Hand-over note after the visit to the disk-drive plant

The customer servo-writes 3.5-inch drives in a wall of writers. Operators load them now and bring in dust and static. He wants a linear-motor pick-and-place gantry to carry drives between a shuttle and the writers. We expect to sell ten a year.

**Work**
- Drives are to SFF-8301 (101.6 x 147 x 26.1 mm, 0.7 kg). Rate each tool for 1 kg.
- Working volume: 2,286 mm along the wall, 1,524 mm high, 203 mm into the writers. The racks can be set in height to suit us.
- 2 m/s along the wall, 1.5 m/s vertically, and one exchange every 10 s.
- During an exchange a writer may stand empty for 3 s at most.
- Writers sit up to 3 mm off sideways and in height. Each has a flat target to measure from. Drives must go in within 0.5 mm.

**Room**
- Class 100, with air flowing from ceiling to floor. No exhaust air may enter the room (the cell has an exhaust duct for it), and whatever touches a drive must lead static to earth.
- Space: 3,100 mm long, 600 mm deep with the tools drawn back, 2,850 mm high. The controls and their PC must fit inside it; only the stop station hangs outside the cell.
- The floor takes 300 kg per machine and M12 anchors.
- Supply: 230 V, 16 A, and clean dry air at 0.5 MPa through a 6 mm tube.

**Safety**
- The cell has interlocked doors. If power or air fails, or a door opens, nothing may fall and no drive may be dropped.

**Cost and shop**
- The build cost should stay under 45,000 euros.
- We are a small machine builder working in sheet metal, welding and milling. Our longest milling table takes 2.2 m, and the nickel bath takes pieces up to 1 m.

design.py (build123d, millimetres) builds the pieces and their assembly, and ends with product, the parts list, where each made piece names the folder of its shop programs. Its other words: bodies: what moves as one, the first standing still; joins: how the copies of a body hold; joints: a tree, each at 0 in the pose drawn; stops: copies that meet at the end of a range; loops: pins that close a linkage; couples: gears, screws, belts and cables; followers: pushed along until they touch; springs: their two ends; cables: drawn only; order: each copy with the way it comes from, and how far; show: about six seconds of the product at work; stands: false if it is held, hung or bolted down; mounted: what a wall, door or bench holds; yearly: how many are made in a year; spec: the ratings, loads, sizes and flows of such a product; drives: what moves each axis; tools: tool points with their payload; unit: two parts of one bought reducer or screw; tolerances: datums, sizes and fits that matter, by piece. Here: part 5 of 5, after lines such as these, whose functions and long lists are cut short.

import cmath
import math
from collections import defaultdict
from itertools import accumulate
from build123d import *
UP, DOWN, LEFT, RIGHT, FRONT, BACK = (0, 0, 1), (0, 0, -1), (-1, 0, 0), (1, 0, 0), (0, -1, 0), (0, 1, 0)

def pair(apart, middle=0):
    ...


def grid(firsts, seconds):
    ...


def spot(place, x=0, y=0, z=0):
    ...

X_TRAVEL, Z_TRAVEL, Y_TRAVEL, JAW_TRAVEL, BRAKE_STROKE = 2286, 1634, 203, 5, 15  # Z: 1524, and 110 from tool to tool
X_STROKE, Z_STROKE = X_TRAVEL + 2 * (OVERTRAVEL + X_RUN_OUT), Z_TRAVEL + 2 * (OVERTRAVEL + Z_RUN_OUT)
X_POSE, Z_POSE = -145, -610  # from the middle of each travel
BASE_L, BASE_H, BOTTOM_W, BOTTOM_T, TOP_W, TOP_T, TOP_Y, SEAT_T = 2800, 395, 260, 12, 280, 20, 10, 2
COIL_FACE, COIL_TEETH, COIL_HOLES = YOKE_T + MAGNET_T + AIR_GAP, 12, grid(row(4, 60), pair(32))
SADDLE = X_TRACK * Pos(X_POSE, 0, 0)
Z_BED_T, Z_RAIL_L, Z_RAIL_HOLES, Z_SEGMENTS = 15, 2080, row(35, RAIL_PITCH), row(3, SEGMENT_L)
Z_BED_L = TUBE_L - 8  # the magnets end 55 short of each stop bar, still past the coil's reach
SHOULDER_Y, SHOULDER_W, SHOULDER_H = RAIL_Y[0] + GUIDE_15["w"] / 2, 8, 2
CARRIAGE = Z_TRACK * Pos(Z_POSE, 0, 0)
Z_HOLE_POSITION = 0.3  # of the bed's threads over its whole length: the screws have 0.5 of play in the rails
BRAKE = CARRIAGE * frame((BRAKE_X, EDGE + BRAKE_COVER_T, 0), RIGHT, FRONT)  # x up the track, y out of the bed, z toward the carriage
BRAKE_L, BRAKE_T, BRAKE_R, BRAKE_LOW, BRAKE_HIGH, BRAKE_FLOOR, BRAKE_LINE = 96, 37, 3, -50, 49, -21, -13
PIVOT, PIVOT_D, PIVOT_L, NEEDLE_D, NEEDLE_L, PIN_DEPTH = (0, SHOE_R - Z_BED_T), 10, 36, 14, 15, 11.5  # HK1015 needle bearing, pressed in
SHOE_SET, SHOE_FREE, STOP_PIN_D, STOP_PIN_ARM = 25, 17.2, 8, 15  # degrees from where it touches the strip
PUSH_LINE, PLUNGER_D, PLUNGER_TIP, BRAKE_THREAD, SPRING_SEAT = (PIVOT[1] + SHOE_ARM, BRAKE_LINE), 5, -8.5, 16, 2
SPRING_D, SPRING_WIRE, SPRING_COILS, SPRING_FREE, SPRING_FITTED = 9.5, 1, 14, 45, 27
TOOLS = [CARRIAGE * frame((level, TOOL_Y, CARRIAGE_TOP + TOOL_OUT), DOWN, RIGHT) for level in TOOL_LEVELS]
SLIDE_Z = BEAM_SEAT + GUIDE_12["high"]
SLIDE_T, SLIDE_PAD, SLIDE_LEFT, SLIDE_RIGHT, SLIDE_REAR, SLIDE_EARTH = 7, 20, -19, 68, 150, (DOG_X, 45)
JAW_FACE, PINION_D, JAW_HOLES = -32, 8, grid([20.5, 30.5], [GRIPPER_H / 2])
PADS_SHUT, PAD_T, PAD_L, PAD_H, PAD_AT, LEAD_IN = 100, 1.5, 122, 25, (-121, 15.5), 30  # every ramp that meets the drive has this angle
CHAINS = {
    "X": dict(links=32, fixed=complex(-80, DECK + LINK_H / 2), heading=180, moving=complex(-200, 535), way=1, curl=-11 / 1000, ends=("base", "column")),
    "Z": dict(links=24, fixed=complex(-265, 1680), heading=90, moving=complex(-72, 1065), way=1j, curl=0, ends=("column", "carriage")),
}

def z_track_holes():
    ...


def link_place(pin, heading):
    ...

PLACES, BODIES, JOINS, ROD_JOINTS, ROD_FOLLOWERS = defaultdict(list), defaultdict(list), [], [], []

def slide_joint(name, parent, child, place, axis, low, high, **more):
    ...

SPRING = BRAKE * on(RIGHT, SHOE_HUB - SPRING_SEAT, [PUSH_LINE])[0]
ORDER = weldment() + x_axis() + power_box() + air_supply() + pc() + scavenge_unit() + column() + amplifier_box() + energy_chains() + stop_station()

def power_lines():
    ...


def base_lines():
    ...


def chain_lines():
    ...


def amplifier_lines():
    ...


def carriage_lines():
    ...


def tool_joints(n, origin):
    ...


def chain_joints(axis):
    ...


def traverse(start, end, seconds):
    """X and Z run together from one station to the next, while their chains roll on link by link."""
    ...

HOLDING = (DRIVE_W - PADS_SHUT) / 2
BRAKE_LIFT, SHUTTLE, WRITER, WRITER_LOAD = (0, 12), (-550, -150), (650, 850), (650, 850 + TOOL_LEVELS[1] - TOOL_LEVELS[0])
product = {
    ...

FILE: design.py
    "joints": [
        slide_joint("X", "base", "column", spot(SADDLE, 0, 0, COIL_FACE), RIGHT, *pair(X_STROKE, -X_POSE)),
        slide_joint("Z", "column", "carriage", spot(CARRIAGE, 0, 0, COIL_FACE), UP, *pair(Z_STROKE, -Z_POSE), after={"brake": BRAKE_STROKE}),
        *[joint for n, origin in enumerate(TOOLS, 1) for joint in tool_joints(n, origin)],
        # To free a wedged shoe, Z lifts 12 mm (730 N at most) with air on the plunger, and runs only once the brake sensor answers
        slide_joint("brake", "carriage", "brake plunger", spot(BRAKE, -BRAKE_L / 2, *PUSH_LINE), UP, 0, BRAKE_STROKE),
        # 0 is the shoe just on the strip; under load it turns back to its stop pin, as the strip bends and the anvil lifts
        {"name": "brake shoe", "type": "hinge", "on": "carriage", "moves": "brake shoe", "at": spot(BRAKE, *PIVOT, BRAKE_LINE), "axis": BACK, "range": [0, SHOE_FREE]},
        *ROD_JOINTS,
        *chain_joints("X"),  # the bought links' own stops give these ranges, and aren't drawn
        *chain_joints("Z"),
    ],
    "stops": [
        *[{"joint": "X", "at": end, "between": ["Saddle-1", bumper]} for end, bumper in zip(pair(X_STROKE, -X_POSE), ("Bumper-1", "Bumper-3"))],
        *[{"joint": "Z", "at": end, "between": ["Z carriage-1", f"Z absorber-{n}"]} for n, end in enumerate(pair(Z_STROKE, -Z_POSE), 1)],
        *[{"joint": f"Y{n}", "at": end, "between": [f"Stop dog-{n}", f"Y absorber-{2 * n - (end > 0)}"]} for n, end in grid((1, 2), (0, Y_TRAVEL))],
    ],
    "loops": [{"between": [chain["ends"][1], f"{axis} link {chain['links']}"], "at": spot(link_place(chain["moving"], 0)), "axis": BACK} for axis, chain in CHAINS.items()],
    "couples": [
        *[{"follows": f"pinion {n}", "drive": f"grip {n}", "ratio": math.degrees(2 / PINION_D), "between": [f"Gripper pinion-{n}", f"Gripper jaw-{2 * n - 1}"], "unit": True} for n in (1, 2)],
        *[{"follows": f"grip {n} left", "drive": f"pinion {n}", "ratio": math.radians(PINION_D / 2), "between": [f"Gripper jaw-{2 * n}", f"Gripper pinion-{n}"], "unit": True} for n in (1, 2)],
    ],
    "followers": [{"joint": "brake shoe", "between": ["Brake shoe-1", "Brake plunger-1"], "toward": -1}, *ROD_FOLLOWERS],
    "springs": [{"copy": "Brake spring-1", "from": ["brake shoe", spot(SPRING)], "to": ["carriage", spot(SPRING, 0, 0, SPRING_FITTED)]}],
    "drives": [  # X moves 103 kg at 6 m/s2 and Z 17 kg at 8 m/s2, with S-shaped ramps; the cylinders work at 0.5 MPa
        {"joint": "X", "by": ["X magnet row-1", "X coil core-1"], "rated": 400, "peak": 1000, "speed": 2000},
        {"joint": "Z", "by": ["Z magnet row-1", "Z coil core-1"], "rated": 400, "peak": 1000, "speed": 1500, "brake": True},
        *[{"joint": f"Y{n}", "by": [f"Y cylinder-{n}", f"Y slider-{n}"], "rated": 85, "peak": 100, "speed": 400} for n in (1, 2)],
        *[{"joint": f"grip {n}", "by": [f"Gripper body-{n}", f"Gripper jaw-{2 * n - 1}"], "rated": 60, "peak": 60, "speed": 50} for n in (1, 2)],
        {"joint": "brake", "by": ["Brake cylinder-1", "Brake plunger-1"], "rated": 33, "peak": 39, "speed": 100},
    ],
    "tools": [{"on": f"Gripper body-{n}", "at": spot(origin, 0, PAD_AT[0], SLIDE_Z + SLIDE_PAD + PAD_AT[1]), "payload_kg": 1} for n, origin in enumerate(TOOLS, 1)],
    # 230 V, 16 A: inlet, main rocker breaker and filter feed the PC, the 24 V supply and, through the drives' rocker breaker,
    #   two contactors in series and the X chain, both amplifiers.
    # X amplifier: X coil (4.5 A, 13 A peak; Hall and thermal leads in the same orange cable) and X read head, down the left tube.
    # Z amplifier: Z coil (2.1 A standing, 13 A peak) and Z read head, through the Z chain to a coupling each on the service plate.
    # 24 V, 5 A: safety relay, contactor coils, vacuum pump and valves, pressure sensor, motion controller, four limit switches (yellow leads),
    #   and through the Z chain the carriage board's sensors: laser, two for drives, four for the Y strokes, one for the brake.
    #   The controller talks to the PC by Ethernet in the X chain.
    # 24 V safe, 0.3 A: two contacts of the safety relay in series feed the dump valve and, by a yellow lead of their own through
    #   both chains, all seven valve coils on the carriage (brake, two each for Y1 and Y2, two grippers).
    # 12 V, 10 A: the PC's supply feeds its board, fan and disk.
    # The stop button and the cell's door switches open the safety relay. At once it cuts the safe rail, whatever the controller does:
    #   the brake sets, the air is dumped, the Y slides stop limp and the grippers' springs hold their drives. The amplifiers brake,
    #   and 0.4 s later its delayed contacts open both safe-torque-off inputs and both contactors. It resets only from the station,
    #   and only with the contactors dropped and the dump valve's spool home.
    # Air, 0.5 MPa: shut-off valve, filter, regulator and dump valve feed the manifold; its exhaust goes back through both chains to the vacuum pump.
    #   The dump valve's own exhaust goes by a hose to the cell's exhaust duct.
    # Earth: from the inlet to a stud in the power box, and on to the base frame, the column, the carriage, both covers over mains,
    #   and, against static, each slide and finger.
    "cables": power_lines() + base_lines() + chain_lines() + amplifier_lines() + carriage_lines(),
    "order": ORDER,
    "show": [
        {"move": {"brake": BRAKE_STROKE, "grip 1": JAW_TRAVEL, "grip 2": JAW_TRAVEL}, "seconds": 0.1},
        *traverse((0, 0), BRAKE_LIFT, 0.1),  # the lift that unwedges the shoe
        *traverse(BRAKE_LIFT, SHUTTLE, 0.65),
        {"move": {"Y1": Y_TRAVEL}, "seconds": 0.55},  # a fresh drive from the shuttle
        {"move": {"grip 1": HOLDING}, "seconds": 0.1},
        {"move": {"Y1": 0}, "seconds": 0.55},
        *traverse(SHUTTLE, WRITER, 1.2),
        {"move": {"Y2": Y_TRAVEL}, "seconds": 0.55},  # the finished drive out of the writer
        {"move": {"grip 2": HOLDING}, "seconds": 0.1},
        {"move": {"Y2": 0}, "seconds": 0.55},
        *traverse(WRITER, WRITER_LOAD, 0.25),
        {"move": {"Y1": Y_TRAVEL}, "seconds": 0.55},  # the fresh one into its place
        {"move": {"grip 1": JAW_TRAVEL}, "seconds": 0.1},
        {"move": {"Y1": 0}, "seconds": 0.55},
        *traverse(WRITER_LOAD, (0, 0), 1),
    ],
    "tolerances": {
        "Z bed": {  # the track's threads are drilled and tapped in one set-up
            "general": "ISO 2768-mK",
            "datums": [(0, 0, -Z_BED_T), (0, SHOULDER_Y, SHOULDER_H / 2), (-Z_BED_L / 2, 0, -Z_BED_T / 2)],
            "features": [{"at": (x, y, -Z_BED_T / 2), "position": Z_HOLE_POSITION} for x, y in z_track_holes()],
        },
    },
    "stands": False,
    "mounted": ["Bottom plate-1"],  # levelled on eight set screws and held by eight M12 anchors, inside the cell's interlocked enclosure
    "spec": {
        "grams": 208000,
        "size": [BASE_L, None, 2660],
        "volts": 230,
    },
}
